**Kick-off: mobile drink serving robot**

We hire out entertainment for receptions and trade fairs. Our hosts need a robot that moves among guests, offers tasting cups, pours two drinks, runs surveys on a screen and takes pictures. An operator steers it by radio. We build it for our own hire fleet, 10 a year. It is a middle-priced product: cost matters, but less than a failed evening.

**Load.** It carries 7 kg: 3 kg on the tray and 2 kg at each drink container. It offers at least 40 cups (foot 30 mm, mouth 41 mm, 57 mm high) at 850 to 1100 mm above the floor. Each drink holds at least 1.5 litres. It fills glasses up to 155 mm high (ISO 3591), 125 ml within 5 s. Everything that touches drink comes off for washing without tools.

**Fits.** Our tablet is 229 x 159 x 8.5 mm; its middle belongs between 1.3 and 1.7 m high. Our stabilised camera has a 1/4-20 tripod thread. Our chargers are for 24 V.

**Size.** It passes an 800 mm door, stays under 1950 mm, turns on the spot within a 1 m circle, and weighs at most 60 kg empty, for two people to lift into a van.

**Driving.** It does at least 0.8 m/s indoors and takes 1:12 ramps and bevelled 13 mm sills, fully loaded. It runs two hours on a charge at 100 W average. It halts by itself at least 100 mm short of an obstacle ahead.

**People.** It stands up with the power off and can then be pushed away by hand. A guest may press the screen straight on with 60 N without tipping it. An emergency stop is in reach from every side. Drinks will be spilled on it.

**Making.** Our workshop builds small robots in sheet metal, machined parts and plastics. There is no money for steel moulds, and one fitter assembles each robot with hand tools.

# The design

## Loads worked out from the brief

My mass budget is 46.5 kg, but the pieces add up to nearer 53 kg. I use 53 kg empty and 60 kg full. I estimate the centre of mass 17 mm behind the axle when empty; when full, 7 mm behind it and 420 mm high.

- Ramp, full: 60 x 9.81 / 12 = 49 N, plus 12 N of rolling drag. On a 155 mm wheel radius that is 4.7 N·m a wheel.
- Square 13 mm sill from rest: 294 N x 62 mm = 18 N·m a wheel.
- Locked wheel: grip of 0.8 x 300 N = 240 N gives 37 N·m. The same force sideways bends the axle.

## Standing up without power

| Layout | Result |
|---|---|
| Two wheels, balancing | Falls when switched off |
| Two wheels and a tail castor | Braking full at 0.5 m/s² leaves 60 x (0.5 x 0.42 - 9.81 x 0.007) = 8.5 N·m nose-down, with nothing under the nose |
| The same with a rigid front castor | A 13 mm sill under it lifts the driven wheels 13 x 290 / 404 = 9 mm, so they lose grip |
| The same with a sprung front castor | Chosen |

The front castor sits in a plunger 136 mm ahead of the axle. Its spring is preloaded to 6.3 x (92 - 70) = 139 N. At 114 mm, where the wheel trails, that resists 15.8 N·m before it moves. Then it gives 15 mm. At about 8° two parking feet land, just before that travel ends.

The tail castor swivels 260 mm behind the axle. Swung obliquely inward, it leaves 220 mm from axle to tipping line. A straight push at the screen's top edge, 1575 mm up, then tips the empty robot at 53 x 9.81 x 203 / 1575 = 67 N.

Two 12 V, 18 Ah lead batteries stand behind the axle. A 4 kg lithium pack would save about 6 kg, but the full robot's centre of mass would move some 7 mm ahead of the axle.

## A drive that fits between the wheels

The motor gives 0.64 N·m. One spur stage of 97:17 makes that 3.7 N·m, short of the ramp's 4.7. Two stages give 32.6:1 and 20.8 N·m before losses. I rate each drive at 10 N·m, with 25 N·m peaks for sills.

The second stage brings the output back onto the motor's axis, with the countershaft 57 mm behind. Motor, brake and encoder fill the width: 6 mm remains between the two motor shafts.

At 37 N·m the second stage carries 763 N. With a form factor of 0.3, the pinion's tooth stress is 763 / (16 x 1 x 0.3) = 159 MPa. The output shaft runs in two 6203 bearings 24 mm apart. A sideways skid puts 47 N·m on them, about 2.3 kN on the outer one, against a static rating near 4.7 kN.

A 2 N·m spring-applied brake on each motor holds 65 N·m at the wheel. One lever in the front bay releases both, so the robot rolls by hand.

## One mast for everything guests touch

A round column needs a clamp for every fitting. A 40 x 40 T-slot profile takes slot nuts at any height and hides cables in its slot. With a section modulus of about 5.1 cm³, 60 N at the screen gives 60 x 1240 / 5100 = 15 MPa at the foot and about 5 mm of sway.

The tray hangs on an arm in front. Its plate also forks round the mast, which keeps it level. A 228 mm bar crosses the mast below the tablet.

## Drinks that leave with their plumbing

A pump in the base would need hoses up the mast, flushed in place. Instead each clear tube has a submerged pump, a check valve and a swan-neck spout of its own. After one thumb screw and the clip, a tube is unplugged, lifted 58 mm and taken to the sink whole.

A full tube stands 344 mm above its spout's mouth, 0.034 bar; the valve opens at 0.15 bar, so nothing siphons out.

## Materials and processes for ten a year

| Pieces | Material | Process and what it asks |
|---|---|---|
| Mast, rails, posts, arms | 6063-T6 | Sawn; drilled and core tapped where needed; one section |
| Motor brackets, bumper beam | Mild steel | Laser-cut, folded; 5 mm inside bends |
| Pan, platform, tray plate | 5052-H32 | Laser-cut flat; pan and platform drilled and tapped |
| Gear housings, covers | 6061-T6 | Milled; bearing and dowel seats in one set-up |
| Shafts, gear wheels | 42CrMo4 | Turned; teeth hobbed |
| Hubs; rim halves | 6061-T6; 5052-H32 | Turned; spun |
| Bumper, cowl, lip, fenders | ABS, 3 mm | Thermoformed; drafted walls |
| Tray | PETG, 3 mm | Thermoformed; flared 30° |
| Feet, caps, tube holder, drip shelf, tablet case | PA12 | Powder printed; no mould |
| Drink tubes, bases | Acrylic | Sawn; turned; cemented |

Motors, brakes, encoders, castors, tyres, pumps, sensors and power electronics are bought.

## Cables, stopping and spills

Battery current passes a fuse block and a contactor to the motor driver. A converter makes 12 V and 5.1 V. Leads cross the deck in a sealing grommet behind the mast.

Two stop buttons sit 1190 mm up, on the mast's back and on its front. With the rear one alone, a guest at the tray's front edge would have to reach 485 mm in, past mast and tubes; the front one lies 239 mm in. They are wired in series, by a lead through the mast. Their relay cuts the pumps and the driver's enable at once, and the contactor after 0.5 s.

The ultrasonic sensor sees 1500 mm. From full speed the robot needs 950 mm to brake at 0.5 m/s², 100 mm for response, 186 mm to the tray's edge and 150 mm to spare: 1.39 m.

## Building and servicing

The fitter builds both drives on their brackets, then screws electronics, battery bridge and drives to the pan. Platform and batteries follow, then the deck frame with its mast. Covers and wheels come next, then tray, dispenser, tablet and camera.

Batteries slide out to the rear once cowl, lip and clamp bar are off. A drive slides out sideways after its wheel, fender and the release lever.

## Check against the brief

| Target | Verdict |
|---|---|
| 7 kg payload | Met: 100 N of leaning on a loaded tray gives 8 MPa in its arm; at its root screw, 42 N·m / 20 mm = 2.1 kN puts about 100 MPa in the slot's lips, of 170; the tubes' axes lie only 10 mm behind the mast's rear face |
| 40 cups, 850 to 1100 mm | Met: 48, standing at 940 mm |
| 1.5 litres each | Met: 1.9 litres up to the lid |
| 155 mm glass | Met: 170 mm |
| 125 ml in 5 s | To be tested; 3.8 s at the pump's rated flow, but its curve must show 1.5 l/min against the valve's 0.15 bar |
| Washing without tools | Met: one thumb screw frees the tubes; the drip tray lifts out |
| Tablet's middle 1.3 to 1.7 m | Met: 1.50 m |
| Our tablet and camera fit | Camera met: the tripod screw stands 4.5 mm into it. Tablet not shown: 0.3 mm free round it and none in depth is less than printing scatters; its pocket must grow |
| 800 mm door, 1950 mm height | Met: 612 mm and 1751 mm |
| 1 m turning circle | Met: 0.81 m |
| 60 kg | To be weighed; about 53 kg |
| 0.8 m/s | Met: 0.97 m/s |
| Two hours at 100 W, 24 V | Met: 200 of 432 x 0.8 (discharge rate) x 0.8 (age) = 276 Wh |
| Ramp, full | Torque met: 4.7 of 10 N·m; missed downhill |
| 13 mm sill | To be tested, at 0.3 m/s |
| Halt 100 mm short | To be tested |
| Stand and roll unpowered | Standing met: the centre of mass lies 7 mm behind the axle, and 27 mm ahead would hold. Hand force to be measured: motors and gears drag |
| 60 N on the screen | Met on the estimated masses: 67 N |
| Stop from every side | Met: one button for the back and both sides, at most 286 mm in from a hub cap, one for the front, 239 mm in from the tray's edge |
| Spills | To be tested, once the deck has a seal round the mast |
| Middle price | Not costed: prices for ten are needed |
| No steel moulds; hand tools | Moulds met: none of steel. Assembly to be tried: gears and bearings need an arbor press |

The sprung nose is my main trade-off. Down a 1:12 ramp the full robot makes 16.4 N·m against the spring's 15.8, so it nods onto its feet. More preload would take grip from the tyres. Instead the castor's wheel must trail at least 210 mm ahead of the axle: slowing at 0.5 m/s² makes 16.4 + 12.6 = 29 N·m, and 29 / 139 = 0.21 m. That leaves no margin, so the centre of mass must be measured first; travel, feet and grip then have to be worked out anew, on sills and at a ramp's foot, where the wheel rises 210 / 12 = 17.5 mm. Until then, ramps are best taken with an empty tray, and never above 0.5 m/s downhill when full: I expect it to go over if its wheels lock there at full speed. A tilt sensor on the controller board holds it to 0.5 m/s, but it acts only on the slope, where slowing takes (0.97² - 0.5²) / (2 x 0.5) = 0.69 m. So the operator must slow down before the ramp's top. That leaves the hazard open: feet farther ahead or a lower top speed must be worked out, then tested by locking the wheels just past the top. At a crawl, a sill may stall the empty robot; if so, the front wheel must be larger.

About 55 N on the tray's front edge also makes the full robot nod; the castor's move raises that to 92 N. An oblique push at the screen's top edge tips it empty at about 50 N. The brief asks for 60 N straight on only, so I must ask the buyer whether oblique pushes count; if they do, the tail castor must move back. A card on the radio's transmitter, not in the model yet, is to warn the operator of such pushes and of ramps.

## Too easily toppled to hire out yet

The model that follows still has its front castor in the old place. That holds up its release.

design.py (build123d, millimetres) builds the pieces and their assembly, and ends with product, the parts list, where each made piece names the folder of its shop programs. Its other words: bodies: what moves as one, the first standing still; joins: how the copies of a body hold; joints: a tree, each at 0 in the pose drawn; holds_by: the pair that keeps a setting, or hand, or load; stops: copies that meet at the end of a range; couples: gears, screws, belts and cables; rolls: how it runs on the floor; springs: their two ends; cables: drawn only; order: each copy with the way it comes from, and how far; show: about six seconds of the product at work; along: threaded on before the wire is fixed; carries: the load of its use; yearly: how many are made in a year; spec: the ratings, loads, sizes and flows of such a product; drives: what moves each axis; tools: tool points with their payload. Part 1 of 5:

FILE: design.py
"""Mobile drink serving robot: a three-wheeled base with a T-slot mast, a cup tray, two drink tubes, a tablet and a gimbal camera."""
import functools
import math

from build123d import *


LOW = (Align.CENTER, Align.CENTER, Align.MIN)
HIGH = (Align.CENTER, Align.CENTER, Align.MAX)
X, Y, Z = Vector(1, 0, 0), Vector(0, 1, 0), Vector(0, 0, 1)
SIDES = (1, -1)  # the robot's left (+x) and right
CLEAR = {3: 3.4, 4: 4.5, 5: 5.5, 6: 6.6, 8: 9}  # ISO 273 clearance holes
PITCH = {3: 0.5, 4: 0.7, 5: 0.8, 6: 1, 8: 1.25, 10: 1.5, 12: 1.75}

# T-slot profile 40 x 40, slot 8, core for M8
PROFILE, SLOT, LIP, SLOT_DEPTH, SLOT_WIDE, SLOT_FLOOR, CORE = 40, 8, 4.5, 12.2, 20, 12, 6.8
HALF = PROFILE / 2
CORNER_R, VOID, VOID_R, CORNER_WALL = 3, 6.5, 1.5, 1.8
CORE_TAP, KEY_HOLE = 20, 7  # depth of the end threads; way in for a hexagon key
CAP_T, CAP_PEG = 3, 8
ANGLE_W, ANGLE_T, ANGLE_RIB = 36, 6, 3
MOUNT_T = 7  # what an M5 x 16 clamps to a slot nut
SLOT_STRIP_L, SLOT_STRIP_Z = 360, (460, 1004)

# Deck frame and mast
RAIL_TOP = 331
RAIL_Z, RAIL_UNDER = RAIL_TOP - HALF, RAIL_TOP - PROFILE
FRONT_Y, REAR_Y, SIDE_X = -180, 175, 154
FRONT_RAIL_L, REAR_RAIL_L, RAIL_L = 380, 2 * SIDE_X + PROFILE, REAR_Y - FRONT_Y - PROFILE
CROSS_RAIL_L = SIDE_X - PROFILE  # keeps the centre rail from twisting under the mast
DECK_W, DECK_L, DECK_T = 324, 390, 4
DECK_TOP = RAIL_TOP + DECK_T
DECK_CABLE = (37, 66)  # behind the mast
DECK_LEADS = {"tablet": (3.5, -4, -7), "camera": (3.5, 3.5, -7), "loom": (6, -4, 2), "stop": (4, 5, 0.5), "display": (3, 2, 8)}  # diameter and place in the deck's grommet
MAST_TOP = 1520
BAR_L, BAR_Z = 228, 1388
TRAY_ARM_L, TRAY_ARM_Z = 247, 913
SHELF_ARM_L, SHELF_ARM_Z, SHELF_ARM_GAP = 72, 840, 2
TIE_Z, TIE_W, TIE_T = 831, 3.6, 1.2

# Chassis
PAN_Z, PAN_T, PAN_REAR, PAN_R, PAN_EAR, PAN_EAR_Y = 75, 5, 198, 401, 220, -165
PAN_TOP = PAN_Z + PAN_T
EDGE_BREAK = 0.3  # deburring cut on both faces of pan, platform and tray plate, round their outlines and openings
PAN_WINDOW, PAN_WINDOW_Y = (170, 116), 118
POST_L = RAIL_UNDER - PAN_TOP
POSTS = [(0, FRONT_Y), (SIDE_X, REAR_Y), (-SIDE_X, REAR_Y)]
BODY_X = 194  # outer face of a motor bracket
BRACKET_T, BRACKET_L, BRACKET_LEG, BRACKET_TAB, BRACKET_WAIST = 5, 300, 48, 25, 200
BRACKET_SCREW_X, BRACKET_FOOT_Y = 157, (-130, -45, 45, 130)
BRACKET_TAB_Y = (BRACKET_L - BRACKET_TAB) / 2
WINDOW, WINDOW_Y, WINDOW_Z = (62, 82), 82, 149
WALL_SCREW_Y, WALL_SCREW_Z, STAY_Y = (-125, 125), 181, (-55, 55)
STAY = (12, 6.4, BODY_X - SIDE_X - HALF)
WALL_WASHER, LARGE_WASHER = (10, 5.3, 1), (24, 8.4, 2)  # ISO 7089 M5 and ISO 7093 M8
PLATFORM_Z, PLATFORM_T, PLATFORM_W, PLATFORM_R, PLATFORM_REAR = 214, 3, 364, 372, 152
PLATFORM_TOP = PLATFORM_Z + PLATFORM_T
MAST_WAY, POWER_WAY, SIGNAL_WAY, GROMMET = (0, -88), (125, -82), (-125, -82), (25, 19)  # a grommet's hole and bore
VENT, VENT_PITCH, VENTS = (96, 10), 16, 7
BEAM_T, BEAM_H, BEAM_Z, BEAM_END, BEAM_SCREW_Y, BEAM_SCREW_PITCH = 5, 36, 143, -118, -130, 20
CASTOR_Y = 260  # far enough back to stand a push of 13 % of the weight on the screen, whichever way the castor trails
BRIDGE_W, BRIDGE_L, BRIDGE_T, BRIDGE_Z, BRIDGE_Y = 224, 164, 10, 100, 126
BRIDGE_TAIL, BRIDGE_WINDOW, BRIDGE_WINDOW_PITCH, BRIDGE_WINDOW_Y = (150, 76, 42), (48, 100), 62, 112  # the tail's root, its end, and its reach past the castor
PILLAR_D, PILLAR_X, PILLAR_Y = 14, 101, (60, 186)
BATTERY, BATTERY_GAP, BAY_PLAY, PAD_T = (181, 77, 167), 0.4, 2.5, 2  # the cases scatter and swell
BATTERY_PAIR, BATTERY_RIM = (BATTERY[0], 2 * BATTERY[1] + BATTERY_GAP), (4.5, 8)
BATTERY_Z = BRIDGE_Z + BRIDGE_T + PAD_T
BATTERY_TOP = BATTERY_Z + BATTERY[2]
CLAMP_BAR, CLAMP_ROD_L, CLAMP_ROD_Z, NUT_M6 = (222, 36, 4), 200, 92, 5.2
POLE_AT, POLE = 10, (12, 3, 14)  # a terminal's distance from the battery's corner, and its size
BOOT, BOOT_LEAD = (19, 19, 15.5), 5

# Sprung anti-tip castor. It runs on the floor and bears 140 N before it moves, which keeps the tail down in normal braking; on ramps and sills it gives way, so that the tyres stay loaded
NOSE_CASTOR_Y, NOSE_TRAVEL, NOSE_WELL = -136, 15, 42
PLUNGER_D, PLUNGER_L, PLUNGER_COLLAR, PLUNGER_TAP, TOMMY_D, TOMMY_AT = 15.95, 124, (23, 3), 18, 4, 118  # 16 h9
GUIDE_W, GUIDE_H, GUIDE_FRONT, GUIDE_CHEEK, GUIDE_FOOT, GUIDE_SCREW_AT, GUIDE_TONGUE = 35, 40, 14, 12, 6, 32, (7.9, 2, 24)
GUIDE_BACK = NOSE_CASTOR_Y - FRONT_Y - HALF
BUSH_BORE, BUSH_OD, BUSH_L, BUSH_FLANGE, BUSH_T = 16, 18, 12, 24, 1  # flanged plain bush, in an H7 bore
SPRING_D, SPRING_WIRE, SPRING_COILS, SPRING_FREE, SPRING_L = 23, 2.8, 12, 92, 70  # 6.3 N/mm: it lifts the loaded robot off its parking feet again

# Covers: thermoformed ABS
SKIN, COVER_GAP, COVER_PROUD = 3, 0.3, 0.1  # the wall; the seam between covers; what a formed face may stand proud
FENDER_Z, FENDER_CENTRE_Z, FENDER_A, FENDER_B, FENDER_LEAN = 170, 165, 252, 226, 45  # a leaning ellipse, fuller behind
FENDER_X = BODY_X + SKIN
FENDER_ROWS = [(FENDER_X, 0), (248, 34), (267, 60)]  # x, and how far the outline has drawn in there
FENDER_BEAD, FENDER_ARCH = 1.5, 84
FENDER_SLOT_X, FENDER_SLOT_Z, FENDER_SLOT = 223, 214, (54, 8)
BOW_Y = 114  # the upright axis that the bumper is bowed about
BUMPER_PROFILE = [(406, PAN_Z), (412, 103), (408, 111)]  # radius and height: skirt and bead
BUMPER_FACE = [(401, 165), (381, 218)]  # the arc on from the bead
BUMPER_BACK, BUMPER_W, BUMPER_STEP_X, BUMPER_DRAFT, BUMPER_EDGE, BUMPER_BEAD = -180, 540, 189, 3, 7, 12
SCOOP_Z, SCOOP_R, SCOOP_DEPTH = (128, 188), 600, 6
CREASE_X, CREASE_R, CREASE_DEPTH = 157, 12, 1.5
CUP_X, CUP_Z, CUP_D, CUP_BORE, CUP_SCREW_L = 107, 153, 18, 14, 50
NOTCH_W, NOTCH_R = PROFILE + 4, 4
FOOT_R, FOOT_ANGLE, FOOT_H, FOOT_TOP, FOOT_SOLE, FOOT_SCREWS, FOOT_CLAMP = 386, 28, 43, (76, 30), (54, 22), 30, 11
COWL_R, COWL_FOOT_Y, COWL_TOP_Y, COWL_EDGE = 560, 276, 241, 10
HUMP_W, HUMP_OUT, HUMP_EDGE = 68, 22, 8
COWL_CREASE_X = (92, 132)  # at its foot and at its top
COWL_BEAD = (6, 10, 16)  # the bead along its foot: how far it stands out, its height, and where it has run out
REAR_LIP_R, REAR_LIP_NOSE, REAR_LIP_W, REAR_LIP_FRONT, REAR_LIP_CORNER = 470, 330, 550, 176, 70
REAR_LIP_POINT, REAR_LIP_TIP = 11, 30  # the bow ends in a point: the angle of its flanks, and its radius
REAR_LIP_Z = FENDER_Z - COVER_GAP
REAR_LIP_H, REAR_LIP_EDGE, REAR_LIP_BAY = 48, 7, (360, 236, 212)  # widths at posts and batteries, and rear edge
REAR_LIP_SKIRT, REAR_LIP_STEP, REAR_LIP_DRAFT = 22, 3, (3, 14)  # a skirt, a step, and the leaning wall above it
LIGHT, LIGHT_Y = (300, 10, 4), 262
DISPLAY, DISPLAY_AT, DISPLAY_LEDS, DISPLAY_LED = (84, 34, 4), (76, 358), 5, (8, 12)

# Wheels
AXLE_Z, TYRE_D, TYRE_W, WHEEL_X = 155, 310, 70, 246
SIPES, SIPE_W, SIPE_DEPTH, SIPE_ANGLE = 36, 2.5, 3, 35
RIM_T, RIM_R, RIM_BEND, TYRE_STRETCH = 2, 101, 5, 2.5  # 8 inch bead seat
RIM_PATH = [(0, 0), (86, 0), (RIM_R, 11), (RIM_R, 25), (112, 31)]  # the tyre's side of a rim half
HUB_D, HUB_FLANGE_D, HUB_FLANGE_T, HUB_L, HUB_PCD, HUB_SCREWS = 32, 66, 8, 38, 50, 5
HUBCAP_D, HUBCAP_X, HUBCAP_WALL = 68, 306, 2.5

# Wheel drive: two spur stages, 32.6 to 1; stations are distances from the robot's middle
PRESS, SEAT, SLIP, LEAD_IN = 0.02, 0.006, 0.04, 0.5  # oversize of press fits and of k5 bearing seats; play of slip fits; chamfers
PUSH_FIT = 0.1  # oversize where plastic grips
MODULE, PINION_TEETH, WHEEL_TEETH, BACKLASH = 1, 17, 97, 0.06
STAGE = WHEEL_TEETH / PINION_TEETH
CENTRES = MODULE * (PINION_TEETH + WHEEL_TEETH) / 2
COVER_T, HOUSING_H, HOUSING_FLOOR, HOUSING_R, CAVITY_R, EAR_AT, EAR_R, EAR_BLEND = 10, 46, 10, 56, 51.5, 59, 7, 9
COVER_W = BODY_X - BRACKET_T - COVER_T
HOUSING_W = COVER_W - HOUSING_H
EARS = [(x + way * EAR_AT * math.cos(math.radians(45)), up * EAR_AT * math.sin(math.radians(45))) for x, way in ((0, -1), (CENTRES, 1)) for up in SIDES]
DOWELS, DOWEL_D, DOWEL_L, DOWEL_IN = [(-EAR_AT, 0), (CENTRES + EAR_AT, 0)], 4, 12, 7
DOWEL_SLOT = (5, DOWEL_D + SLIP)  # the housing sits on the first dowel by a reamed hole, and is clocked on the second by this slot, which lies along the line between them
EAR_SCREW_L = 55
SMALL_BEARING, BIG_BEARING = (8, 22, 7, 12.5), (17, 40, 12, 24.4)  # 608 and 6203: bore, outside, width, inner ring
END_FLOAT = 0.4  # of the countershaft, whose outer rings slide in H7 seats
POCKET_D, POCKET_DEPTH, RELIEF_D, RELIEF = SMALL_BEARING[1], SMALL_BEARING[2] + END_FLOAT / 2, 16, 1
MOTOR_D, MOTOR_L, MOTOR_FLANGE, MOTOR_FLANGE_T, MOTOR_CORNERS, MOTOR_PILOT, MOTOR_PCD, MOTOR_SHAFT = 76, 74, 80, 8, 103, 50, 90, 8
BRAKE_W = HOUSING_W - MOTOR_L
ENCODER_PLATE_T, ENCODER_PLATE_BORE, READER_AT = 5, 24, 27.7
RELEASE_D, RELEASE_BORE, RELEASE_T, RELEASE_AT, RELEASE_HOLES = 84, 73, 3.5, 19, (50, 64)  # the brake's hand-release ring, and the radii of the holes in its arm
RELEASE_ANGLE, RELEASE_SWING, LEVER_L, LEVER_W, LEVER_T, LEVER_TIP, LEVER_SLOT = 26, 10, 215, 12, 3, 16, (-204, -68, 6)
RELEASE_X = BRAKE_W - RELEASE_AT - RELEASE_T
RELEASE_LINK_L = 2 * RELEASE_X - LEVER_T
PINION_W, PINION_L = 144, 12
FIRST_W, FIRST_L, FIRST_BORE, FIRST_KEY = 145, 10, 12, (4, 10, 2.5, 1.8)  # DIN 6885: width, length, depth in shaft and in hub
SECOND_W, SECOND_L, SECOND_BOSS = 160, 16, (30, 24)
LIGHTENING, LIGHTENING_D, LIGHTENING_PCD = 6, 24, 58
COUNTER_W = HOUSING_W + HOUSING_FLOOR - SMALL_BEARING[2]
COUNTER_STEPS = [(SMALL_BEARING[0] + SEAT, 7), (FIRST_BORE + PRESS, 19), (14, 23), (MODULE * (PINION_TEETH + 2), 41), (12, 43), (SMALL_BEARING[0] + SEAT, 50)]  # diameter, end
COUNTER_KEY_AT = 13
NOSE_W, NOSE_END, NOSE_SPIGOT, NOSE_D, NOSE_FLANGE_D, NOSE_FLANGE_T, NOSE_PCD = 177, 228, 48, 50, 78, 8, 64
CLIP_GROOVE = (42.5, 1.85)  # DIN 472
BEARING_W = (183, 207)
SLEEVE_D, SLEEVE_BORE, SLEEVE_L = 22, 17.1, 12
HUB_W = BEARING_W[1] + BIG_BEARING[2] + SLEEVE_L
SHAFT_D, SHAFT_HEAD_D, SHAFT_HEAD_T, SHAFT_THREAD, SHAFT_END, SHAFT_TAP = 17, 24, 3, 12, 289, 12
SHAFT_W = SECOND_W - SHAFT_HEAD_T
GEAR_KEY, GEAR_KEY_W, HUB_KEY, HUB_KEY_W = (5, 16, 3, 2.3), 170, (5, 25, 3, 2.3), 249

# Electrics
BOARD, BOARD_AT, BOARD_HOLES, BOARD_LIFT = (120, 84, 1.6), (-84, -104), (110, 74), 6
TILT_SENSOR = (5, 3, 1)  # in the middle of the board
DRIVER, DRIVER_AT, DRIVER_HOLES = (86, 80, 30), (78, -104), (96, 64)
CONVERTER, CONVERTER_AT, CONVERTER_HOLES = (74, 56, 24), (-84, -178), 86
CONTACTOR, CONTACTOR_AT, CONTACTOR_HOLES = (44, 38, 30), (84, -176), 56
FUSE, FUSE_AT, FUSE_HOLES = (100, 30, 26), (125, 0), 112
RELAY, RELAY_AT, RELAY_HOLES = (76, 40, 28), (-100, -44), 88
RECEIVER, RECEIVER_AT, RECEIVER_HOLES = (64, 36, 60), (-80, -128), 76
LUG_T, PLUG, PLUG_PITCH, PLUG_KEY = 3, (8, 8, 16), 12, 2
HEADERS = {"supply": (-38, -33), "radio": (-17, -33), "safety": (6, -33), "mast": (33, -33), "right encoder": (-40, 34), "left encoder": (-24, 34), "driver": (-5, 34), "light": (14, 34), "contactor": (35, 34),
           "charger": (52, 8), "sonar": (52, -8)}
SPEAKER_AT, PANEL_HOLE, CHARGE_HOLE = (76, -72), 22.3, 16.2
PANEL_AT, PANEL_W, PANEL_H, PANEL_T, PANEL_FOOT, PANEL_SCREW_Y, PANEL_SCREW_PITCH = (113, -172), 114, 54, 3, 24, 16, 96  # the control panel looks out of the front bay
SONAR_AT, CHARGE_AT, KEYSWITCH_AT = (-39, 32), (-3, 32), (35, 32)  # on the panel
SONAR_D, SONAR_L, SONAR_HEAD = 18, 43, (23, 4)
KEY_NOTCH, CHARGE_SOCKET = (3.2, 13), (16, 11.5, 12)  # thread, and length above and below the panel
COLLAR_W, COLLAR_H, SPEAKER_FLANGE = 50, 16, 0.8

# Tray
TRAY, TRAY_Y, TRAY_CORNER, TRAY_FLARE, TRAY_EDGE = (446, 340, 20), -192, 56, 30, 9
TRAY_PLATE, TRAY_WINDOW, TRAY_WINDOW_PITCH, TRAY_FORK = (340, 236, 4), (106, 60), (170, 104), (64, 14)
TRAY_Z = TRAY_ARM_Z + HALF + TRAY_PLATE[2]
TRAY_FLOOR = TRAY_Z + SKIN
RACK, RACK_CORNER, RACK_HOLE, RACK_LIFT, CUP_PITCH, CUP_GRID = (432, 312, 3), 34, 38, 30, 52, (8, 6)
RACK_Z = TRAY_FLOOR + RACK_LIFT
RACK_POSTS = [(i * 3 * CUP_PITCH, j * 2 * CUP_PITCH) for i in SIDES for j in SIDES]
TRAY_SCREWS = [(0, -CUP_PITCH), (0, 2 * CUP_PITCH)]
TASTING_CUP = (30, 41, 57)  # foot, mouth, height
CUP_FLOOR, SWEET_D, DRAGEE_D = 1.5, 14, 12
CARD_T, CARD_R, CARD_L, CARD_X, CARD_Y = 3, 3, 90, -232, TRAY_Y + 1.5 * CUP_PITCH
CARD_TAB, CARD_DROP, CARD_POCKET, CARD_LIP, CARD_SCREW_X = 32, 58, 19, 34, -207

# Dispenser
TUBE_X, TUBE_Y, TUBE_D, TUBE_WALL, TUBE_TOP, DRINK_TOP = 67, 30, 90, 3, 1392, 1283
TUBE_BORE = TUBE_D - 2 * TUBE_WALL
TUBE_PLUG, TUBE_SEAT = TUBE_BORE - 1.4, TUBE_D + 1.4  # what goes into the cast tube, and what it goes into: its sizes scatter
HOLDER_Z, HOLDER_FLOOR, HOLDER_H, HOLDER_WALL, HOLDER_OPENING, STRAP = 950, 5, 30, 3.6, 54, (973, 999)
HOLDER_SCREW_Z, SPOUT_FORK, SPOUT_SLOT = (962, 987), (24, 12), 11.6
CLIP_Z, CLIP_WALL, CLIP_FLANGE, CLIP_BOSS, CLIP_TIE, CLIP_TIE_Y = 1380, 2.5, (6, 3), (14, 41), (80, 6), 58
THUMB_L, THUMB_HEAD, THUMB_COLLAR = 50, (20, 4), (10, 7.5)  # DIN 464 M5
BASE_Z = HOLDER_Z + HOLDER_FLOOR
BASE_FLANGE, BASE_H = 21, 25
TUBE_LIFT = 58  # with its base, pump, valve and spout, a tube lifts so far and comes out to the rear
PUMP_RING, PUMP_GROOVE = (55, 2.5), (3, 2)  # seals round the pump's outlet and lead
TUBE_Z = BASE_Z + BASE_FLANGE
LID_T, LID_PLUG, LID_VENT = 4, 8, 3
CLIP_H = TUBE_TOP + LID_T + 0.3 + CLIP_FLANGE[1] - CLIP_Z
PUMP_D, PUMP_H, PUMP_STEM, PUMP_HOLE, PUMP_LEAD, PUMP_LEAD_AT, PUMP_THREAD = 72, 76, 12, 12.5, 6, 20, 14
PUMP_CHAMBER, PUMP_BLEED = (30, 12), 1  # the air leaves by a bleed hole under the chamber's roof as the tube is filled
VALVE_D, VALVE_H, VALVE_OUT, VALVE_REACH = 20, 32, 22, 22
SPOUT_D, SPOUT_WALL, SPOUT_R, SPOUT_START, SPOUT_FEEDS = 10, 1.5, 25, 8, (27, 102, 20)  # 170 over the drip tray, for glasses up to the 155 of ISO 3591
RISER_Y = TUBE_Y + SPOUT_START + SPOUT_FEEDS[0] + SPOUT_R
STATION_Z, STATION_Y, STATION_H, STATION_T, STATION_SPINE = SHELF_ARM_Z + HALF, 98, 58, 5, 10
STATION_SCREW_Y, SENSOR_Z, SENSOR_D = (42, 72), 894, 12
DRIP_TRAY, DRIP_SHEET, DRIP_SLOT, DRIP_SLOTS, DRIP_Z, DRIP_RIM, DRIP_WALL = (200, 80, 25), 0.6, (60, 4), 19, 845, 10, 4
DRIP_Y = STATION_Y + STATION_T + 0.5 + DRIP_TRAY[1] / 2
JUNCTION, JUNCTION_Z, JUNCTION_HOLES = (64, 22, 14), 896, 76
STOP_Z, STOP_LINK_Z, STOP_BOX, STOP_WALL, STOP_TAB, STOP_GLAND = 1190, 1221, (42, 76, 64), 3, (18, 22), (10, 5)  # the buttons stand clear of tubes and glasses, one in reach from behind and from both sides, one from the front; the lead between them crosses the mast at the second height

# Tablet and camera
CASE, CASE_CORNER, CASE_LEAN, CASE_BACK_T, CASE_LIP = (245, 175, 10), 9, 8, 3, 1.5
CASE_FOOT = (0, -HALF - PROFILE, BAR_Z + HALF + 2)
TABLET, CASE_SCREWS, CASE_MOUNT_Z = (229, 159, 8.5), (214, 167.6), (1440, 1490)
CASE_RELIEF, BUTTON_NOTCH, BUTTON_Y = (202, 2.5), 42, -54  # the lower edge between its corners; the cut-out for the tablet's buttons
USB_NOTCH, USB_HEAD, USB_TONGUE = 14, (6.5, 12, 19.5), (8.3, 2.5, 6.5)  # angled USB-C plug in the other edge
CASE_HUMP = (70, 90, 7)  # stiffens the back
CAMERA_X, CAMERA_Y, PAN_AXIS_Z, BALL_Z, BALL_R, CAMERA_ROLL = -10, 50, 1651, 1714, 26, 50
NECK_X, NECK_T = -8, 11
GRIP_L, PAN_D, PAN_H, ROLL_D, ROLL_Y, POD_D, POD_X = 150, 30, 24, 28, (44, 60), 22, (24, 39)
BARREL_Z, BARREL_X, BARREL_D, BARREL_L = 1616, 12, 18, 32
CAMERA_SCREW, CAMERA_TAP, CAMERA_WASHER = (6.35, 38.1), 6.5, (12, 6.4, 1.6)  # 1/4-20 UNC x 1 1/2: it stands 4.5 into the tripod thread, as ISO 1222 asks
CAMERA_SEAM = 0.5
ROSETTE_TEETH, ROSETTE_TOOTH, ROSETTE_R = 12, (2.1, 1.2), (4.3, 8.8)
LINK_SCREW_Z, LINK_T = (1470, 1495), 16
MIC_D, MIC_L, MIC_AT, MIC_Z = 22, 12, (7, -21), 1630

# Swivel castor, as sold
CASTOR_D = 75  # wheel diameter
CASTOR_W = 25  # tread width
CASTOR_H = 100  # total height, floor to plate top
CASTOR_PL = 77  # plate length
CASTOR_PW = 67  # plate width
CASTOR_PT = 2.5  # plate thickness
CASTOR_HX = 61.5  # bolt holes apart, along the plate's length
CASTOR_HY = 51.5  # bolt holes apart, along its width
CASTOR_HOLE = 8.2  # bolt hole
CASTOR_OFF = 30  # axle behind the swivel axis
CASTOR_HUB = 32  # hub length, between the fork's legs
CASTOR_AXLE = 8  # axle bolt
CASTOR_T = 2.5  # fork sheet thickness
CASTOR_RACE = 50  # diameter of the swivel bearing
CASTOR_RH = 9  # height of the swivel bearing

# Anti-tip castor, as sold
NOSE_CASTOR_D = 50  # wheel diameter
NOSE_CASTOR_W = 18  # tread width
NOSE_CASTOR_H = 70  # height from the floor to the head's top
NOSE_CASTOR_OFF = 22  # axle's distance from the swivel axis
NOSE_CASTOR_HEAD = 36  # swivel head diameter
NOSE_CASTOR_CUP = 4  # height of the head's fixed cup
NOSE_CASTOR_T = 2  # sheet thickness of the fork
NOSE_CASTOR_KING = 12  # diameter of the king pin
NOSE_CASTOR_STEM = 10  # stem diameter
NOSE_CASTOR_STEML = 15  # stem length above the head
NOSE_CASTOR_HUB = 22  # room between the fork's legs, the hub's length
NOSE_CASTOR_AXLE = 6  # axle diameter

# Spring-applied brake, as sold
BRAKE_OD = 76  # coil body's diameter
BRAKE_L = 32  # length from the mounting face
BRAKE_PCD = 66  # circle of the three mounting screws
BRAKE_HOLE = 4.3  # hole for a mounting screw
BRAKE_SLEEVE = 7  # diameter of the spacer sleeves round the screws
BRAKE_FLANGE = 0  # thickness of the steel flange on z = 0; 0 if the disc rubs on the machine's own face
BRAKE_DISC = 5.5  # friction disc's thickness
BRAKE_PLATE = 4  # armature plate's thickness
BRAKE_GAP = 0.15  # air gap when braked
BRAKE_BORE = 10  # hub's bore, H7
BRAKE_KEY = 3  # keyway's width
BRAKE_KH = 1.4  # keyway's depth in the hub
BRAKE_HUB = 18  # hub's outer diameter
BRAKE_HL = 14  # hub's length
BRAKE_WIRE = 1.5  # lead's outer diameter

# Magnetic encoder, as sold
ENCODER_D = 20.37  # ring diameter over its magnetic rim
ENCODER_BORE = 8  # bore, H7
ENCODER_WIDE = 10  # width of the magnetic rim
ENCODER_HUB = 15  # hub diameter
ENCODER_TALL = 18  # ring height with its hub
ENCODER_SET = 3  # set screws, two at 90 degrees
ENCODER_VERNIER = 0  # poles on a second track, by which the reader knows its place in the turn; 0 if incremental
ENCODER_GAP = 0.5  # air gap as drawn
ENCODER_RL = 35  # reader length, along the rim
ENCODER_RH = 25  # reader depth, away from the ring
ENCODER_RT = 10  # reader thickness, along the shaft
ENCODER_RS = 28  # between the reader's two M3 screws
ENCODER_RX = 17  # from the reader's sensing face to its screws
ENCODER_SUNK = 3.2  # depth of the screws' counterbores
ENCODER_CABLE = 4.5  # cable diameter

# Emergency stop button, as sold
STOP_D = 22  # threaded body in the hole
STOP_COLLAR = 29.5  # collar diameter
STOP_COLLAR_H = 11  # collar height
STOP_HEAD = 40  # mushroom head diameter
STOP_HEAD_H = 19  # head height
STOP_RISE = 39  # head's top above the panel, without a key
STOP_TRAVEL = 5  # travel to the latch
STOP_KEY_D = 0  # lock barrel in the head, 0 for twist release
STOP_PANEL = 2  # panel thickness that it is drawn for
STOP_MAX_PANEL = 5  # thickest panel
STOP_NUT = 29  # fixing ring diameter
STOP_NUT_H = 6  # fixing ring height
STOP_DEEP = 47  # depth behind the panel's front, without solder tabs
STOP_BLOCK_W = 10  # width of one contact block
STOP_BLOCK_L = 38  # length of the contact blocks
STOP_BLOCKS = 2  # contact blocks side by side
STOP_SCREW = 5.5  # head of a terminal screw, turned from behind (0: solder tabs)
STOP_TERM_W = 0  # solder tab's width (0: screw terminals)
STOP_TERM_T = 0  # solder tab's thickness
STOP_TERM_L = 0  # solder tab's length

# Key switch, as sold
KEYSWITCH_BEZEL = 30  # bezel diameter
KEYSWITCH_RIM = 9  # bezel height above the panel
KEYSWITCH_FACE = 19  # diameter of the turning part in the bezel
KEYSWITCH_TALL = 42  # highest point above the panel
KEYSWITCH_DRAWN = 45
KEYSWITCH_PANEL = 2  # panel thickness that the nut is drawn for
KEYSWITCH_BLOCKS = 2  # contact blocks, side by side
KEYSWITCH_DEPTH = 45  # depth behind the panel's front, without wires

# Shaft seal, as sold
SEAL_D = 22  # shaft diameter
SEAL_OD = 35  # outer diameter, of the housing's bore
SEAL_W = 7  # width
SEAL_DUST = 0  # dust lips: 0 for type A, 1 for type AS

# Loudspeaker, as sold
SPEAKER_W = 66  # frame's width, both ways
SPEAKER_DEEP = 33  # depth behind the flange
SPEAKER_CUT = 61  # cut-out
SPEAKER_PITCH = 53  # between the screw holes, both ways
SPEAKER_HOLE = 3.6  # screw hole
SPEAKER_TRAY = 19  # basket depth
SPEAKER_MAG = 45  # magnet diameter
SPEAKER_MAG_T = 8  # magnet thickness
SPEAKER_MAG_ID = 22  # magnet's hole
SPEAKER_PLATE = 3  # thickness of each steel plate at the magnet

# Bore circlip, as sold
BORE_CLIP_T = 1.75  # ring thickness
BORE_CLIP_LUG = 5.8  # height of the lugs, across the ring
BORE_CLIP_B = 3.9  # ring's width opposite the gap
BORE_CLIP_HOLE = 2.5  # plier holes
BORE_CLIP_GROOVE = 42.5  # groove diameter
BORE_CLIP_GAP = 7.0  # gap between the lugs, fitted

# Hexagon standoff, as sold
STANDOFF_M = 4  # thread, major diameter
STANDOFF_L = 30  # length
STANDOFF_AF = 7  # width across flats
STANDOFF_DEPTH = 10  # thread depth from each end; half of L where it runs right through


def at(origin, z=Z, x=None):
    """A place: the piece's z axis along z, its x axis along x."""
    return Plane(origin, x_dir=x if x is not None else (Y if abs(Vector(z).X) > 0.9 else X), z_dir=z).location


def turned(outline):
    """A solid of revolution about z, from its (radius, height) corners."""
    with BuildPart() as part:
        with BuildSketch(Plane.XZ):
            Polygon(*outline, align=None)
        revolve(axis=Axis.Z)
    return part.part


def beside(path, gap):
    """The corners of a line that runs at this gap to the left of a path."""
    lefts = [Vector(a[1] - b[1], b[0] - a[0]).normalized() for a, b in zip(path, path[1:])]
    shifts = [(m + n) * (gap / (1 + m.dot(n))) for m, n in zip(lefts[:1] + lefts, lefts + lefts[-1:])]
    return [(x + shift.X, y + shift.Y) for (x, y), shift in zip(path, shifts)]


# Covers. Each body is given by its outside; with an inset it is the forming tool.
def fender_outline(draw_in):
    with BuildSketch() as outline:
        with Locations((0, FENDER_CENTRE_Z)):
            Ellipse(FENDER_A - draw_in, FENDER_B - draw_in, rotation=FENDER_LEAN)
    return outline.sketch


def fender_body(inset=0, past=0):
    (x0, d0), (x1, d1), (x2, d2) = FENDER_ROWS
    crown, flank = (d1 - d0) / (x1 - x0), (d2 - d1) / (x2 - x1)
    in_crown, in_flank = inset * math.hypot(1, crown), inset * math.hypot(1, flank)
    shift = (in_crown - in_flank) / (flank - crown)
    rows = [(x0 - past, d0 - past * crown + in_crown), (x1 + shift, d1 + shift * crown + in_crown), (x2 + past, d2 + past * flank + in_flank)]
    with BuildPart() as body:
        for x, draw_in in rows:
            with BuildSketch(Plane.YZ.offset(x)):
                add(fender_outline(draw_in))
        loft(ruled=True)
    return body.part


@functools.cache
def make_left_fender():
    with BuildPart() as fender:
        add(fender_body())
        add(fender_body(SKIN, 1), mode=Mode.SUBTRACT)
        split(bisect_by=Plane.XY.offset(FENDER_Z))
        split(bisect_by=Plane.YZ.offset(FENDER_X + COVER_PROUD))  # glue line
        with BuildSketch(Plane.XZ):
            with Locations((FENDER_SLOT_X, FENDER_SLOT_Z)):
                SlotOverall(*FENDER_SLOT, rotation=90)
        extrude(amount=FENDER_A, mode=Mode.SUBTRACT)
    return fender.part


def make_right_fender():
    with BuildPart() as fender:
        add(mirror(make_left_fender(), Plane.YZ, mode=Mode.PRIVATE))
    return fender.part


def make_fender_wall():
    with BuildPart() as wall:
        with BuildSketch():
            add(fender_outline(-FENDER_BEAD))
            split(bisect_by=Plane.XZ.offset(-FENDER_Z), keep=Keep.BOTTOM)
            with Locations((0, AXLE_Z)):
                Circle(FENDER_ARCH / 2, mode=Mode.SUBTRACT)
            with Locations(*[(y, WALL_SCREW_Z) for y in WALL_SCREW_Y], *[(y, RAIL_Z) for y in STAY_Y]):
                Circle(CLEAR[5] / 2, mode=Mode.SUBTRACT)
        extrude(amount=SKIN)
    return wall.part


def bumper_face():
    """The arc of the bumper's face, in radius and height."""
    return Edge.make_three_point_arc(BUMPER_PROFILE[-1], *BUMPER_FACE)


def face_radius(z):
    arc = bumper_face()
    return arc.arc_center.X + math.sqrt(arc.radius ** 2 - (z - arc.arc_center.Y) ** 2)


def bumper_body(inset=0, back=BUMPER_BACK, foot=PAN_Z):
    (r0, z0), (r1, z1), bead = BUMPER_PROFILE
    low, high = z0 - 60, BUMPER_FACE[-1][1]
    skirt = (r0 - (z0 - low) * (r1 - r0) / (z1 - z0), low)
    crown = (face_radius(high + 10), high + 10)
    side = Plane((0, BOW_Y, 0), x_dir=Y, z_dir=X)
    slope = math.tan(math.radians(BUMPER_DRAFT))
    with BuildPart() as body:
        with BuildSketch(side) as section:
            a, b, c, d, e = beside([skirt, (r1, z1), bead, BUMPER_FACE[0], crown], inset)
            with BuildLine():
                Polyline(e, (r0 / 2, e[1]), (r0 / 2, a[1]), a, b, c)
                ThreePointArc(c, d, e)
            make_face()
            fillet(section.vertices().sort_by_distance(b)[0], BUMPER_BEAD - inset)
            fillet(section.vertices().sort_by_distance(c)[0], BUMPER_BEAD + inset)
        revolve(axis=Axis((0, BOW_Y, 0), Z))
        gone = inset + (BUMPER_BACK - back) * slope
        half = [(BUMPER_W / 2 - gone, low + 10), (BUMPER_W / 2 - gone, FENDER_Z - gone), (BUMPER_STEP_X - gone, FENDER_Z - gone), (BUMPER_STEP_X - gone, PLATFORM_Z - gone)]
        with BuildSketch(Plane.XZ.offset(-back)) as front:
            Polygon(*half, *[(-x, z) for x, z in half[::-1]], align=None)
            fillet(front.vertices().filter_by(lambda v: abs(v.Y - half[2][1]) < 1 and abs(v.X) < BODY_X), 3 + gone)
            fillet(front.vertices().filter_by(lambda v: any(math.dist((abs(v.X), v.Y), half[k]) < 0.01 for k in (1, 3))), 2 * BUMPER_EDGE - gone)
        extrude(amount=back - BOW_Y + r1 + 2, taper=BUMPER_DRAFT, mode=Mode.INTERSECT)
        split(bisect_by=Plane.XY.offset(foot))
        bowed = [f for f in body.faces() if f.geom_type in (GeomType.CONE, GeomType.TORUS, GeomType.REVOLUTION) and f.bounding_box().size.X > BODY_X]
        rim = [e for f in bowed for e in f.edges() if sum(e.is_same(o) for g in bowed for o in g.edges()) == 1 and e.bounding_box().max.Z > foot + 1]
        fillet(rim, BUMPER_EDGE - inset)
        # the shallow scoop in the middle, on a flatter bow
        shift = SCOOP_R - r0
        floor = [(face_radius(z) - SCOOP_DEPTH + shift, z) for z in (SCOOP_Z[0], sum(SCOOP_Z) / 2, SCOOP_Z[1])]
        with BuildSketch(Plane((0, BOW_Y + shift, 0), x_dir=Y, z_dir=X)):
            with BuildLine():
                ThreePointArc(*floor)
                Polyline(floor[2], (floor[2][0] + 2, floor[2][1] + 16), (floor[0][0] + 30, floor[2][1] + 16), (floor[0][0] + 30, floor[0][1] - 10), (floor[0][0] + 9, floor[0][1] - 10), floor[0])
            make_face()
            if inset:
                offset(amount=inset)
        revolve(axis=Axis((0, BOW_Y + shift, 0), Z), mode=Mode.SUBTRACT)
        # a crease on each side of it
        arc = bumper_face()
        for way in SIDES:
            turn = way * math.asin(CREASE_X / face_radius(CUP_Z))
            out = Vector(math.sin(turn), -math.cos(turn), 0)
            centre = Vector(0, BOW_Y, arc.arc_center.Y) + out * arc.arc_center.X
            reach = arc.radius + CREASE_R - CREASE_DEPTH
            start = centre + out * reach + Z * (bead[1] + CREASE_R - arc.arc_center.Y)
            start = centre + (start - centre).normalized() * reach
            with BuildSketch(Plane(start, x_dir=out.cross(Z), z_dir=(start - centre).cross(out.cross(Z)))):
                Circle(CREASE_R + inset)
            revolve(axis=Axis(centre, out.cross(Z)), revolution_arc=30, mode=Mode.SUBTRACT)
            with Locations(start):
                Sphere(CREASE_R + 0.3 + inset, mode=Mode.SUBTRACT)
    return body.part


@functools.cache
def make_bumper():
    with BuildPart() as bumper:
        add(bumper_body())
        add(bumper_body(SKIN, BUMPER_BACK + 1, PAN_Z - 1), mode=Mode.SUBTRACT)
        with BuildSketch(Plane.XZ.offset(-BUMPER_BACK)):
            with Locations(*[(way * CUP_X, CUP_Z) for way in SIDES]):
                Circle(CUP_D / 2)
        extrude(amount=BUMPER_W / 2, mode=Mode.SUBTRACT)
        with BuildSketch(Plane.XY.offset(PLATFORM_TOP)):  # notch for the front post
            with Locations((0, FRONT_Y)):
                RectangleRounded(NOTCH_W, NOTCH_W, NOTCH_R)
        extrude(amount=-12, mode=Mode.SUBTRACT)
    return bumper.part


def scoop_at_cup():
    """Where a screw cup's mouth lies on the bumper, and the way that the skin faces there."""
    shift, arc = SCOOP_R - BUMPER_PROFILE[0][0], bumper_face()
    radius = face_radius(CUP_Z) - SCOOP_DEPTH + shift
    run, rise = math.sqrt(radius ** 2 - CUP_X ** 2), (CUP_Z - arc.arc_center.Y) / arc.radius
    return BOW_Y + shift - run, Vector(CUP_X / radius, -run / radius, rise).normalized()


def make_screw_cup():
    y, normal = scoop_at_cup()
    length, lean = FRONT_Y - HALF - BEAM_T - y, math.acos(-normal.Y)
    with BuildPart() as cup:
        Cylinder(CUP_D / 2 - 0.1, length + CUP_D, align=LOW)
        split(bisect_by=Plane((0, 0, length), z_dir=(math.sin(lean), 0, math.cos(lean))), keep=Keep.BOTTOM)
        Cylinder(CLEAR[5] / 2, length, align=LOW, mode=Mode.SUBTRACT)
        with Locations((0, 0, CUP_SCREW_L - BEAM_T - 1)):
            Cylinder(CUP_BORE / 2, length, align=LOW, mode=Mode.SUBTRACT)
    return cup.part


def make_parking_foot():
    with BuildPart() as foot:
        with BuildSketch():
            RectangleRounded(*FOOT_TOP, 10)
        with BuildSketch(Plane.XY.offset(-FOOT_H)):
            RectangleRounded(*FOOT_SOLE, 9)
        loft()
        fillet(foot.edges().group_by(Axis.Z)[0], 5)
        with Locations(Plane(origin=(0, 0, -FOOT_H), z_dir=-Z)):
            with GridLocations(FOOT_SCREWS, 0, 2, 1):
                CounterBoreHole(CLEAR[5] / 2, 5, FOOT_H - FOOT_CLAMP)
    return foot.part


def cowl_body(inset=0, front=REAR_Y + HALF + COVER_GAP, foot=FENDER_Z, half=BODY_X - 0.5):
    centre, height = COWL_FOOT_Y - COWL_R, RAIL_UNDER - FENDER_Z
    slope = (COWL_FOOT_Y - COWL_TOP_Y) / height
    back, top = inset * math.hypot(1, slope), RAIL_UNDER - inset
    radius = lambda z: COWL_R - back - (z - FENDER_Z) * slope
    with BuildPart() as body:
        with BuildSketch(Plane((0, centre, 0), x_dir=-Y, z_dir=-X)) as section:
            Polygon((0, foot), (radius(foot), foot), (radius(top), top), (0, top), align=None)
            fillet(section.vertices().group_by(Axis.Y)[-1].sort_by(Axis.X)[-1], COWL_EDGE - inset)
        revolve(axis=Axis((0, centre, 0), Z))
        with BuildPart() as hump:
            for z in (foot, top):
                with BuildSketch(Plane.XY.offset(z)):
                    wide = HUMP_W - 2 * inset + (RAIL_UNDER - z) * 0.12
                    with Locations((0, centre + radius(z) + HUMP_OUT)):
                        RectangleRounded(wide, 3 * HUMP_OUT, HUMP_EDGE + 3 - inset, align=(Align.CENTER, Align.MAX))
            loft()
            fillet(hump.edges().group_by(Axis.Z)[-1], HUMP_EDGE - inset)
        for way in SIDES:
            ends = [Vector(way * x, centre + math.sqrt((COWL_R - (z - FENDER_Z) * slope + CREASE_R - CREASE_DEPTH) ** 2 - x * x), z) for x, z in zip(COWL_CREASE_X, (FENDER_Z, RAIL_UNDER))]
            with Locations(at((ends[0] + ends[1]) / 2, ends[1] - ends[0], (ends[1] - ends[0]).cross(Y))):
                Cylinder(CREASE_R + inset, 2 * height, mode=Mode.SUBTRACT)
        out, crest, root = COWL_BEAD
        bead = beside([(COWL_R + k * out - rise * slope, FENDER_Z + rise) for k, rise in ((1, 0), (1, crest), (-1, 2 * root - crest))], inset)[1:]
        with BuildSketch(Plane((0, centre, 0), x_dir=-Y, z_dir=-X)):
            Polygon((0, foot), (radius(foot) + out, foot), *bead, (0, bead[-1][1]), align=None)
        revolve(axis=Axis((0, centre, 0), Z))
        with Locations((0, front, foot)):
            Box(2 * half, COWL_R, 2 * height, align=(Align.CENTER, Align.MIN, Align.MIN), mode=Mode.INTERSECT)
    return body.part


def make_rear_cowl():
    with BuildPart() as cowl:
        add(cowl_body())
        add(cowl_body(SKIN, REAR_Y, FENDER_Z - 1, BODY_X + 1), mode=Mode.SUBTRACT)
        with Locations((0, REAR_Y + PROFILE, RAIL_UNDER)):
            Hole(CLEAR[8] / 2, 2 * SKIN)
    return cowl.part


def rear_lip_plan(gone, front):
    """The lip's outline where it has drawn in so far."""
    r, point = REAR_LIP_R - gone, math.radians(REAR_LIP_POINT)
    with BuildSketch() as plan:
        with Locations((0, REAR_LIP_NOSE - REAR_LIP_R)):
            Circle(r)
            Polygon((0, 0), (r * math.sin(point), r * math.cos(point)), (0, r / math.cos(point)), (-r * math.sin(point), r * math.cos(point)), align=None)
        with Locations((0, front)):
            Rectangle(REAR_LIP_W - 2 * gone, REAR_LIP_R, align=(Align.CENTER, Align.MIN), mode=Mode.INTERSECT)
        fillet(plan.vertices().sort_by(Axis.Y)[-1], REAR_LIP_TIP - gone)
        fillet(plan.vertices().filter_by(lambda v: v.Y > front + 1 and abs(v.X) > BODY_X), REAR_LIP_CORNER - gone)
    return plan.sketch


def rear_lip_body(inset=0, front=REAR_LIP_FRONT, drop=REAR_LIP_H):
    skirt, wall = (math.tan(math.radians(draft)) for draft in REAR_LIP_DRAFT)
    foot, step = REAR_LIP_Z - REAR_LIP_H, REAR_LIP_SKIRT * skirt + REAR_LIP_STEP
    top = step + (REAR_LIP_H - REAR_LIP_SKIRT - REAR_LIP_STEP) * wall
    side = [((REAR_LIP_H - drop) * skirt, REAR_LIP_Z - drop), (step - REAR_LIP_STEP, foot + REAR_LIP_SKIRT), (step, foot + REAR_LIP_SKIRT + REAR_LIP_STEP), (top, REAR_LIP_Z), (REAR_LIP_TIP, REAR_LIP_Z)]
    with BuildPart() as body:
        for gone, z in beside(side, -inset)[:-1]:
            with BuildSketch(Plane.XY.offset(z)):
                add(rear_lip_plan(gone, front))
        loft(ruled=True)
        fillet(body.edges().group_by(Axis.Z)[-1].filter_by(lambda e: e.center().Y > front + 1), REAR_LIP_EDGE - inset)
    return body.part


def make_rear_lip():
    with BuildPart() as lip:
        add(rear_lip_body())
        add(rear_lip_body(SKIN, REAR_LIP_FRONT - 1, REAR_LIP_H + 1), mode=Mode.SUBTRACT)
        with BuildSketch(Plane.XY.offset(REAR_LIP_Z)):  # bays for posts and batteries
            add(rear_lip_bay())
            with Locations(*[(way * SIDE_X, REAR_Y + PROFILE) for way in SIDES]):
                Circle(CLEAR[8] / 2)
        extrude(amount=-SKIN, mode=Mode.SUBTRACT)
    return lip.part


def rear_lip_bay():
    with BuildSketch() as bay:
        with Locations((0, REAR_Y)):
            RectangleRounded(REAR_LIP_BAY[0], PROFILE + 4, 6)
            RectangleRounded(REAR_LIP_BAY[1], 2 * (REAR_LIP_BAY[2] - REAR_Y), 6)
    return bay.sketch


def tray_body(inset=0, height=TRAY[2]):
    slope = math.tan(math.radians(TRAY_FLARE))
    with BuildPart() as body:
        for z in (inset, height):
            gone = inset * math.hypot(1, slope) + (TRAY[2] - z) * slope
            with BuildSketch(Plane.XY.offset(z)):
                RectangleRounded(TRAY[0] - 2 * gone, TRAY[1] - 2 * gone, TRAY_CORNER - gone)
        loft(ruled=True)
        fillet(body.edges().group_by(Axis.Z)[0], TRAY_EDGE - inset)
    return body.part


def make_tray():
    with BuildPart() as tray:
        add(tray_body())
        add(tray_body(SKIN, TRAY[2] + 1), mode=Mode.SUBTRACT)
        with Locations(*RACK_POSTS):
            Hole(CLEAR[4] / 2)
        with Locations(*TRAY_SCREWS):
            Hole(CLEAR[5] / 2)
    return tray.part


# T-slot profiles. Each lies along z from 0.
def profile_corners():
    """The outline's corners (x, y, radius), a face at a time."""
    under, floor = HALF - LIP, HALF - SLOT_DEPTH
    slot = [(HALF, SLOT / 2), (under, SLOT / 2), (under, SLOT_WIDE / 2), (floor + (SLOT_WIDE - SLOT_FLOOR) / 2, SLOT_WIDE / 2), (floor, SLOT_FLOOR / 2)]
    face = [(x, -y, 0) for x, y in slot] + [(x, y, 0) for x, y in slot[::-1]] + [(HALF, HALF, CORNER_R)]
    return [(x * c - y * s, x * s + y * c, r) for c, s in ((1, 0), (0, 1), (-1, 0), (0, -1)) for x, y, r in face]


@functools.cache
def profile_section():
    with BuildSketch() as section:
        Polygon(*[corner[:2] for corner in profile_corners()], align=None)
        fillet(section.vertices().filter_by(lambda v: abs(v.X) == abs(v.Y) == HALF), CORNER_R)
        Circle(CORE / 2, mode=Mode.SUBTRACT)
        pitch = PROFILE - 2 * CORNER_WALL - VOID
        with GridLocations(pitch, pitch, 2, 2):
            RectangleRounded(VOID, VOID, VOID_R, mode=Mode.SUBTRACT)
    return section.sketch


# length, tapped ends, and cross holes (station, direction, diameter)
PROFILES = {
    "Mast": (MAST_TOP - RAIL_TOP, (0,), [(TRAY_ARM_Z - RAIL_TOP, Y, KEY_HOLE), (STOP_LINK_Z - RAIL_TOP, Y, KEY_HOLE)]),  # the upper hole passes the stop buttons' lead
    "Front rail": (FRONT_RAIL_L, (), [(FRONT_RAIL_L / 2, way, KEY_HOLE) for way in (X, Y)]),
    "Rear rail": (REAR_RAIL_L, (), [(REAR_RAIL_L / 2, X, KEY_HOLE)] + [(REAR_RAIL_L / 2 + s * SIDE_X, way, KEY_HOLE) for s in SIDES for way in (X, Y)]),
    "Centre rail": (RAIL_L, (0, 1), [(-FRONT_Y - HALF, X, 8.5), (-FRONT_Y - HALF, Y, KEY_HOLE)]),
    "Side rail": (RAIL_L, (1,), [(-FRONT_Y - HALF, Y, KEY_HOLE)]),
    "Cross rail": (CROSS_RAIL_L, (0, 1), []),
    "Post": (POST_L, (0, 1), []),
    "Crossbar": (BAR_L, (), [(BAR_L / 2, X, KEY_HOLE)]),
    "Tray arm": (TRAY_ARM_L, (0,), []),
    "Shelf arm": (SHELF_ARM_L, (), []),
}


def profile(name):
    length, tapped, holes = PROFILES[name]
    with BuildPart() as bar:
        with BuildSketch():
            add(profile_section())
        extrude(amount=length)
        for end in tapped:  # M8
            with Locations((0, 0, end * length)):
                Cylinder(4, 2 * CORE_TAP, mode=Mode.SUBTRACT)
        for station, way, d in holes:
            with Locations(at((0, 0, station), way, Z)):
                Cylinder(d / 2, 2 * PROFILE, mode=Mode.SUBTRACT)
    return bar.part


def make_mast():
    return profile("Mast")


def make_front_rail():
    return profile("Front rail")


def make_rear_rail():
    return profile("Rear rail")


def make_centre_rail():
    return profile("Centre rail")

def make_side_rail():
    return profile("Side rail")


def make_cross_rail():
    return profile("Cross rail")


def make_post():
    return profile("Post")


def make_crossbar():
    return profile("Crossbar")


def make_tray_arm():
    return profile("Tray arm")


def make_shelf_arm():
    return profile("Shelf arm")


# Flat and bent sheet
def holes(d, spots):
    """Discs for round holes, for the caller to cut from a sketch or add to it."""
    with BuildSketch(mode=Mode.PRIVATE) as pattern:
        with Locations(*spots):
            Circle(d / 2)
    return pattern.sketch


def grid(centre, pitch_x, pitch_y=0):
    return [(centre[0] + i * pitch_x / 2, centre[1] + j * pitch_y / 2) for i in SIDES for j in (SIDES if pitch_y else (0,))]


def circle_of(pcd, count, start=45):
    return [(pcd / 2 * math.cos(a), pcd / 2 * math.sin(a)) for a in (math.radians(start + 360 * k / count) for k in range(count))]


FEET = [Location((0, BOW_Y, PAN_Z), (0, 0, s * FOOT_ANGLE)) * Pos(0, -FOOT_R) for s in SIDES]
FOOT_HOLES = [tuple((foot * Pos(*spot)).position)[:2] for foot in FEET for spot in grid((0, 0), FOOT_SCREWS)]
BRACKET_FEET = [(s * BRACKET_SCREW_X, y) for s in SIDES for y in BRACKET_FOOT_Y]
BRACKET_TABS = grid((0, 0), 2 * BRACKET_SCREW_X, 2 * BRACKET_TAB_Y)
PILLARS = [(s * PILLAR_X, y) for s in SIDES for y in PILLAR_Y]
CLAMP_RODS = grid((0, BRIDGE_Y), 2 * PILLAR_X)
CASTOR_HOLES = grid((0, CASTOR_Y), CASTOR_HY, CASTOR_HX)
PAN_UNITS = grid(DRIVER_AT, *DRIVER_HOLES) + grid(CONVERTER_AT, CONVERTER_HOLES) + grid(CONTACTOR_AT, CONTACTOR_HOLES)
PLATFORM_UNITS = grid(FUSE_AT, 0, FUSE_HOLES)[:2] + grid(RECEIVER_AT, RECEIVER_HOLES) + grid(RELAY_AT, RELAY_HOLES)
PANEL_SCREWS = grid((PANEL_AT[0], PANEL_AT[1] + PANEL_SCREW_Y), PANEL_SCREW_PITCH)
WAYS = [MAST_WAY, POWER_WAY, SIGNAL_WAY]
SPEAKER_HOLES = grid(SPEAKER_AT, SPEAKER_PITCH, SPEAKER_PITCH)
CARD_SCREWS = grid((CARD_SCREW_X, CARD_Y), 0, CUP_PITCH)[:2]
CUPS = [((i - (CUP_GRID[0] - 1) / 2) * CUP_PITCH, (j - (CUP_GRID[1] - 1) / 2) * CUP_PITCH) for i in range(CUP_GRID[0]) for j in range(CUP_GRID[1])]


def make_pan():
    with BuildPart() as pan:
        with BuildSketch() as plan:
            with Locations((0, PAN_REAR)):
                Rectangle(2 * BODY_X, PAN_REAR - PAN_EAR_Y, align=(Align.CENTER, Align.MAX))
            with Locations((0, PAN_EAR_Y)):
                Rectangle(2 * PAN_EAR, PAN_R, align=(Align.CENTER, Align.MAX))
            with Locations((0, BOW_Y)):
                Circle(PAN_R, mode=Mode.INTERSECT)
            fillet(plan.vertices().filter_by(lambda v: abs(v.X) > BODY_X - 1 or v.Y > PAN_REAR - 1), 6)
            with Locations((0, PAN_WINDOW_Y)):
                RectangleRounded(*PAN_WINDOW, 20, mode=Mode.SUBTRACT)
            with Locations((0, -10)):  # air for the motors
                with GridLocations(140, VENT_PITCH, 2, VENTS):
                    SlotOverall(*VENT, mode=Mode.SUBTRACT)
            for d, spots in ((CLEAR[8], POSTS), (CLEAR[5], BRACKET_FEET), (CLEAR[6], PILLARS), (NOSE_WELL, [(0, NOSE_CASTOR_Y)]), (5, FOOT_HOLES), (4, PAN_UNITS), (3, grid(BOARD_AT, *BOARD_HOLES))):
                add(holes(d, spots), mode=Mode.SUBTRACT)
        extrude(amount=PAN_T)
    return pan.part


def make_platform():
    with BuildPart() as platform:
        with BuildSketch() as plan:
            with Locations((0, PLATFORM_REAR)):
                Rectangle(PLATFORM_W, 2 * PLATFORM_R, align=(Align.CENTER, Align.MAX))
            with Locations((0, BOW_Y)):
                Circle(PLATFORM_R, mode=Mode.INTERSECT)
            with Locations((0, BRIDGE_Y)):  # the batteries stand in this bay
                Rectangle(*[size + 2 * BAY_PLAY for size in BATTERY_PAIR], mode=Mode.SUBTRACT)
            fillet(plan.vertices(), 4)
            with Locations((0, FRONT_Y - HALF - 0.5)):  # the post passes with the plunger's guides on it
                RectangleRounded(PROFILE + 1, PROFILE + GUIDE_BACK + GUIDE_FRONT + 2, CORNER_R, align=(Align.CENTER, Align.MIN), mode=Mode.SUBTRACT)
            front, rear, wide = LEVER_SLOT
            with Locations((RELEASE_X - LEVER_T / 2, (front + rear) / 2)):
                SlotOverall(rear - front, wide, rotation=90, mode=Mode.SUBTRACT)
            for d, spots in ((CLEAR[5], BRACKET_TABS), (CLEAR[8], CLAMP_RODS), (3, PLATFORM_UNITS + SPEAKER_HOLES), (4, PANEL_SCREWS), (SPEAKER_CUT, [SPEAKER_AT]), (GROMMET[0], WAYS)):
                add(holes(d, spots), mode=Mode.SUBTRACT)
        extrude(amount=PLATFORM_T)
    return platform.part


def make_bridge():  # carries the batteries, and the castor on its tail
    root, end, reach = BRIDGE_TAIL
    with BuildPart() as bridge:
        with BuildSketch() as plan:
            half = [(BRIDGE_W / 2, BRIDGE_Y - BRIDGE_L / 2), (BRIDGE_W / 2, BRIDGE_Y + BRIDGE_L / 2), (root / 2, BRIDGE_Y + BRIDGE_L / 2), (end / 2, CASTOR_Y + reach)]
            Polygon(*half, *[(-x, y) for x, y in half[::-1]], align=None)
            fillet(plan.vertices(), 8)
            with Locations((0, BRIDGE_WINDOW_Y)):
                with GridLocations(BRIDGE_WINDOW_PITCH, 0, 3, 1):
                    RectangleRounded(*BRIDGE_WINDOW, 8, mode=Mode.SUBTRACT)
            for d, spots in ((CLEAR[6], PILLARS + CLAMP_RODS), (8, CASTOR_HOLES)):
                add(holes(d, spots), mode=Mode.SUBTRACT)
        extrude(amount=BRIDGE_T)
    return bridge.part


def make_battery_pad():
    with BuildPart() as pad:
        with BuildSketch():
            RectangleRounded(*BATTERY_PAIR, 6)
        extrude(amount=PAD_T)
    return pad.part


def make_battery_rim():  # centres the batteries in their bay, and gives way to a large case
    with BuildPart() as rim:
        with BuildSketch():
            RectangleRounded(*[size + 2 * BATTERY_RIM[0] for size in BATTERY_PAIR], 6)
            RectangleRounded(*BATTERY_PAIR, 2, mode=Mode.SUBTRACT)
        extrude(amount=BATTERY_RIM[1])
    return rim.part


def make_clamp_bar():
    with BuildPart() as bar:
        with BuildSketch():
            RectangleRounded(*CLAMP_BAR[:2], 6)
            with Locations(*grid((0, 0), 2 * PILLAR_X)):  # slots, open to the front: under the deck frame the bar slides off its rods to the rear
                Circle(CLEAR[6] / 2, mode=Mode.SUBTRACT)
                Rectangle(CLEAR[6], CLAMP_BAR[1], align=(Align.CENTER, Align.MAX), mode=Mode.SUBTRACT)
        extrude(amount=CLAMP_BAR[2])
    return bar.part


def make_deck():
    with BuildPart() as deck:
        with BuildSketch():
            RectangleRounded(DECK_W, DECK_L, 2)
            RectangleRounded(PROFILE + 0.6, PROFILE + 0.6, CORNER_R, mode=Mode.SUBTRACT)  # the mast stands on the rail
            add(holes(CLEAR[8], [(0, s * PROFILE) for s in SIDES]), mode=Mode.SUBTRACT)
            add(holes(GROMMET[0], [DECK_CABLE]), mode=Mode.SUBTRACT)
        extrude(amount=DECK_T)
    return deck.part


def make_tray_plate():
    with BuildPart() as plate:
        with BuildSketch():
            RectangleRounded(*TRAY_PLATE[:2], 14)
            with Locations((0, -TRAY_Y - HALF + TRAY_FORK[1])):  # a fork on the mast keeps the tray level
                RectangleRounded(TRAY_FORK[0], -TRAY_Y, 4, align=(Align.CENTER, Align.MAX))
            with Locations((0, -TRAY_Y)):
                RectangleRounded(PROFILE + 0.6, PROFILE + 1, CORNER_R, mode=Mode.SUBTRACT)
            with GridLocations(*TRAY_WINDOW_PITCH, 2, 2):
                RectangleRounded(*TRAY_WINDOW, 14, mode=Mode.SUBTRACT)
            add(holes(CLEAR[4], RACK_POSTS), mode=Mode.SUBTRACT)
            add(holes(CLEAR[5], TRAY_SCREWS), mode=Mode.SUBTRACT)
        extrude(amount=TRAY_PLATE[2])
    return plate.part


def make_cup_rack():
    with BuildPart() as rack:
        with BuildSketch():
            RectangleRounded(*RACK[:2], RACK_CORNER)
            for d, spots in ((RACK_HOLE, CUPS), (CLEAR[4], RACK_POSTS), (CLEAR[3], [(x, y - TRAY_Y) for x, y in CARD_SCREWS])):
                add(holes(d, spots), mode=Mode.SUBTRACT)
        extrude(amount=RACK[2])
    return rack.part


def make_encoder_plate():
    with BuildPart() as plate:
        with BuildSketch():
            Circle(BRAKE_OD / 2 + 1)
            for d, spots in ((ENCODER_PLATE_BORE, [(0, 0)]), (CLEAR[4], circle_of(BRAKE_PCD, 3, 90)), (3, grid((0, -READER_AT), ENCODER_RS))):
                add(holes(d, spots), mode=Mode.SUBTRACT)
        extrude(amount=ENCODER_PLATE_T)
    return plate.part


def make_release_lever():  # x runs from the axle
    with BuildPart() as lever:
        with BuildSketch() as outline:
            SlotCenterPoint(((RELEASE_HOLES[0] + LEVER_L) / 2, 0), (LEVER_L, 0), LEVER_W)
            with Locations((LEVER_L, 0)):
                Circle(LEVER_TIP / 2)
            fillet(outline.vertices().filter_by(lambda v: LEVER_L - LEVER_TIP < v.X < LEVER_L), LEVER_TIP)
            add(holes(CLEAR[4], [(r, 0) for r in RELEASE_HOLES]), mode=Mode.SUBTRACT)
        extrude(amount=LEVER_T)
    return lever.part
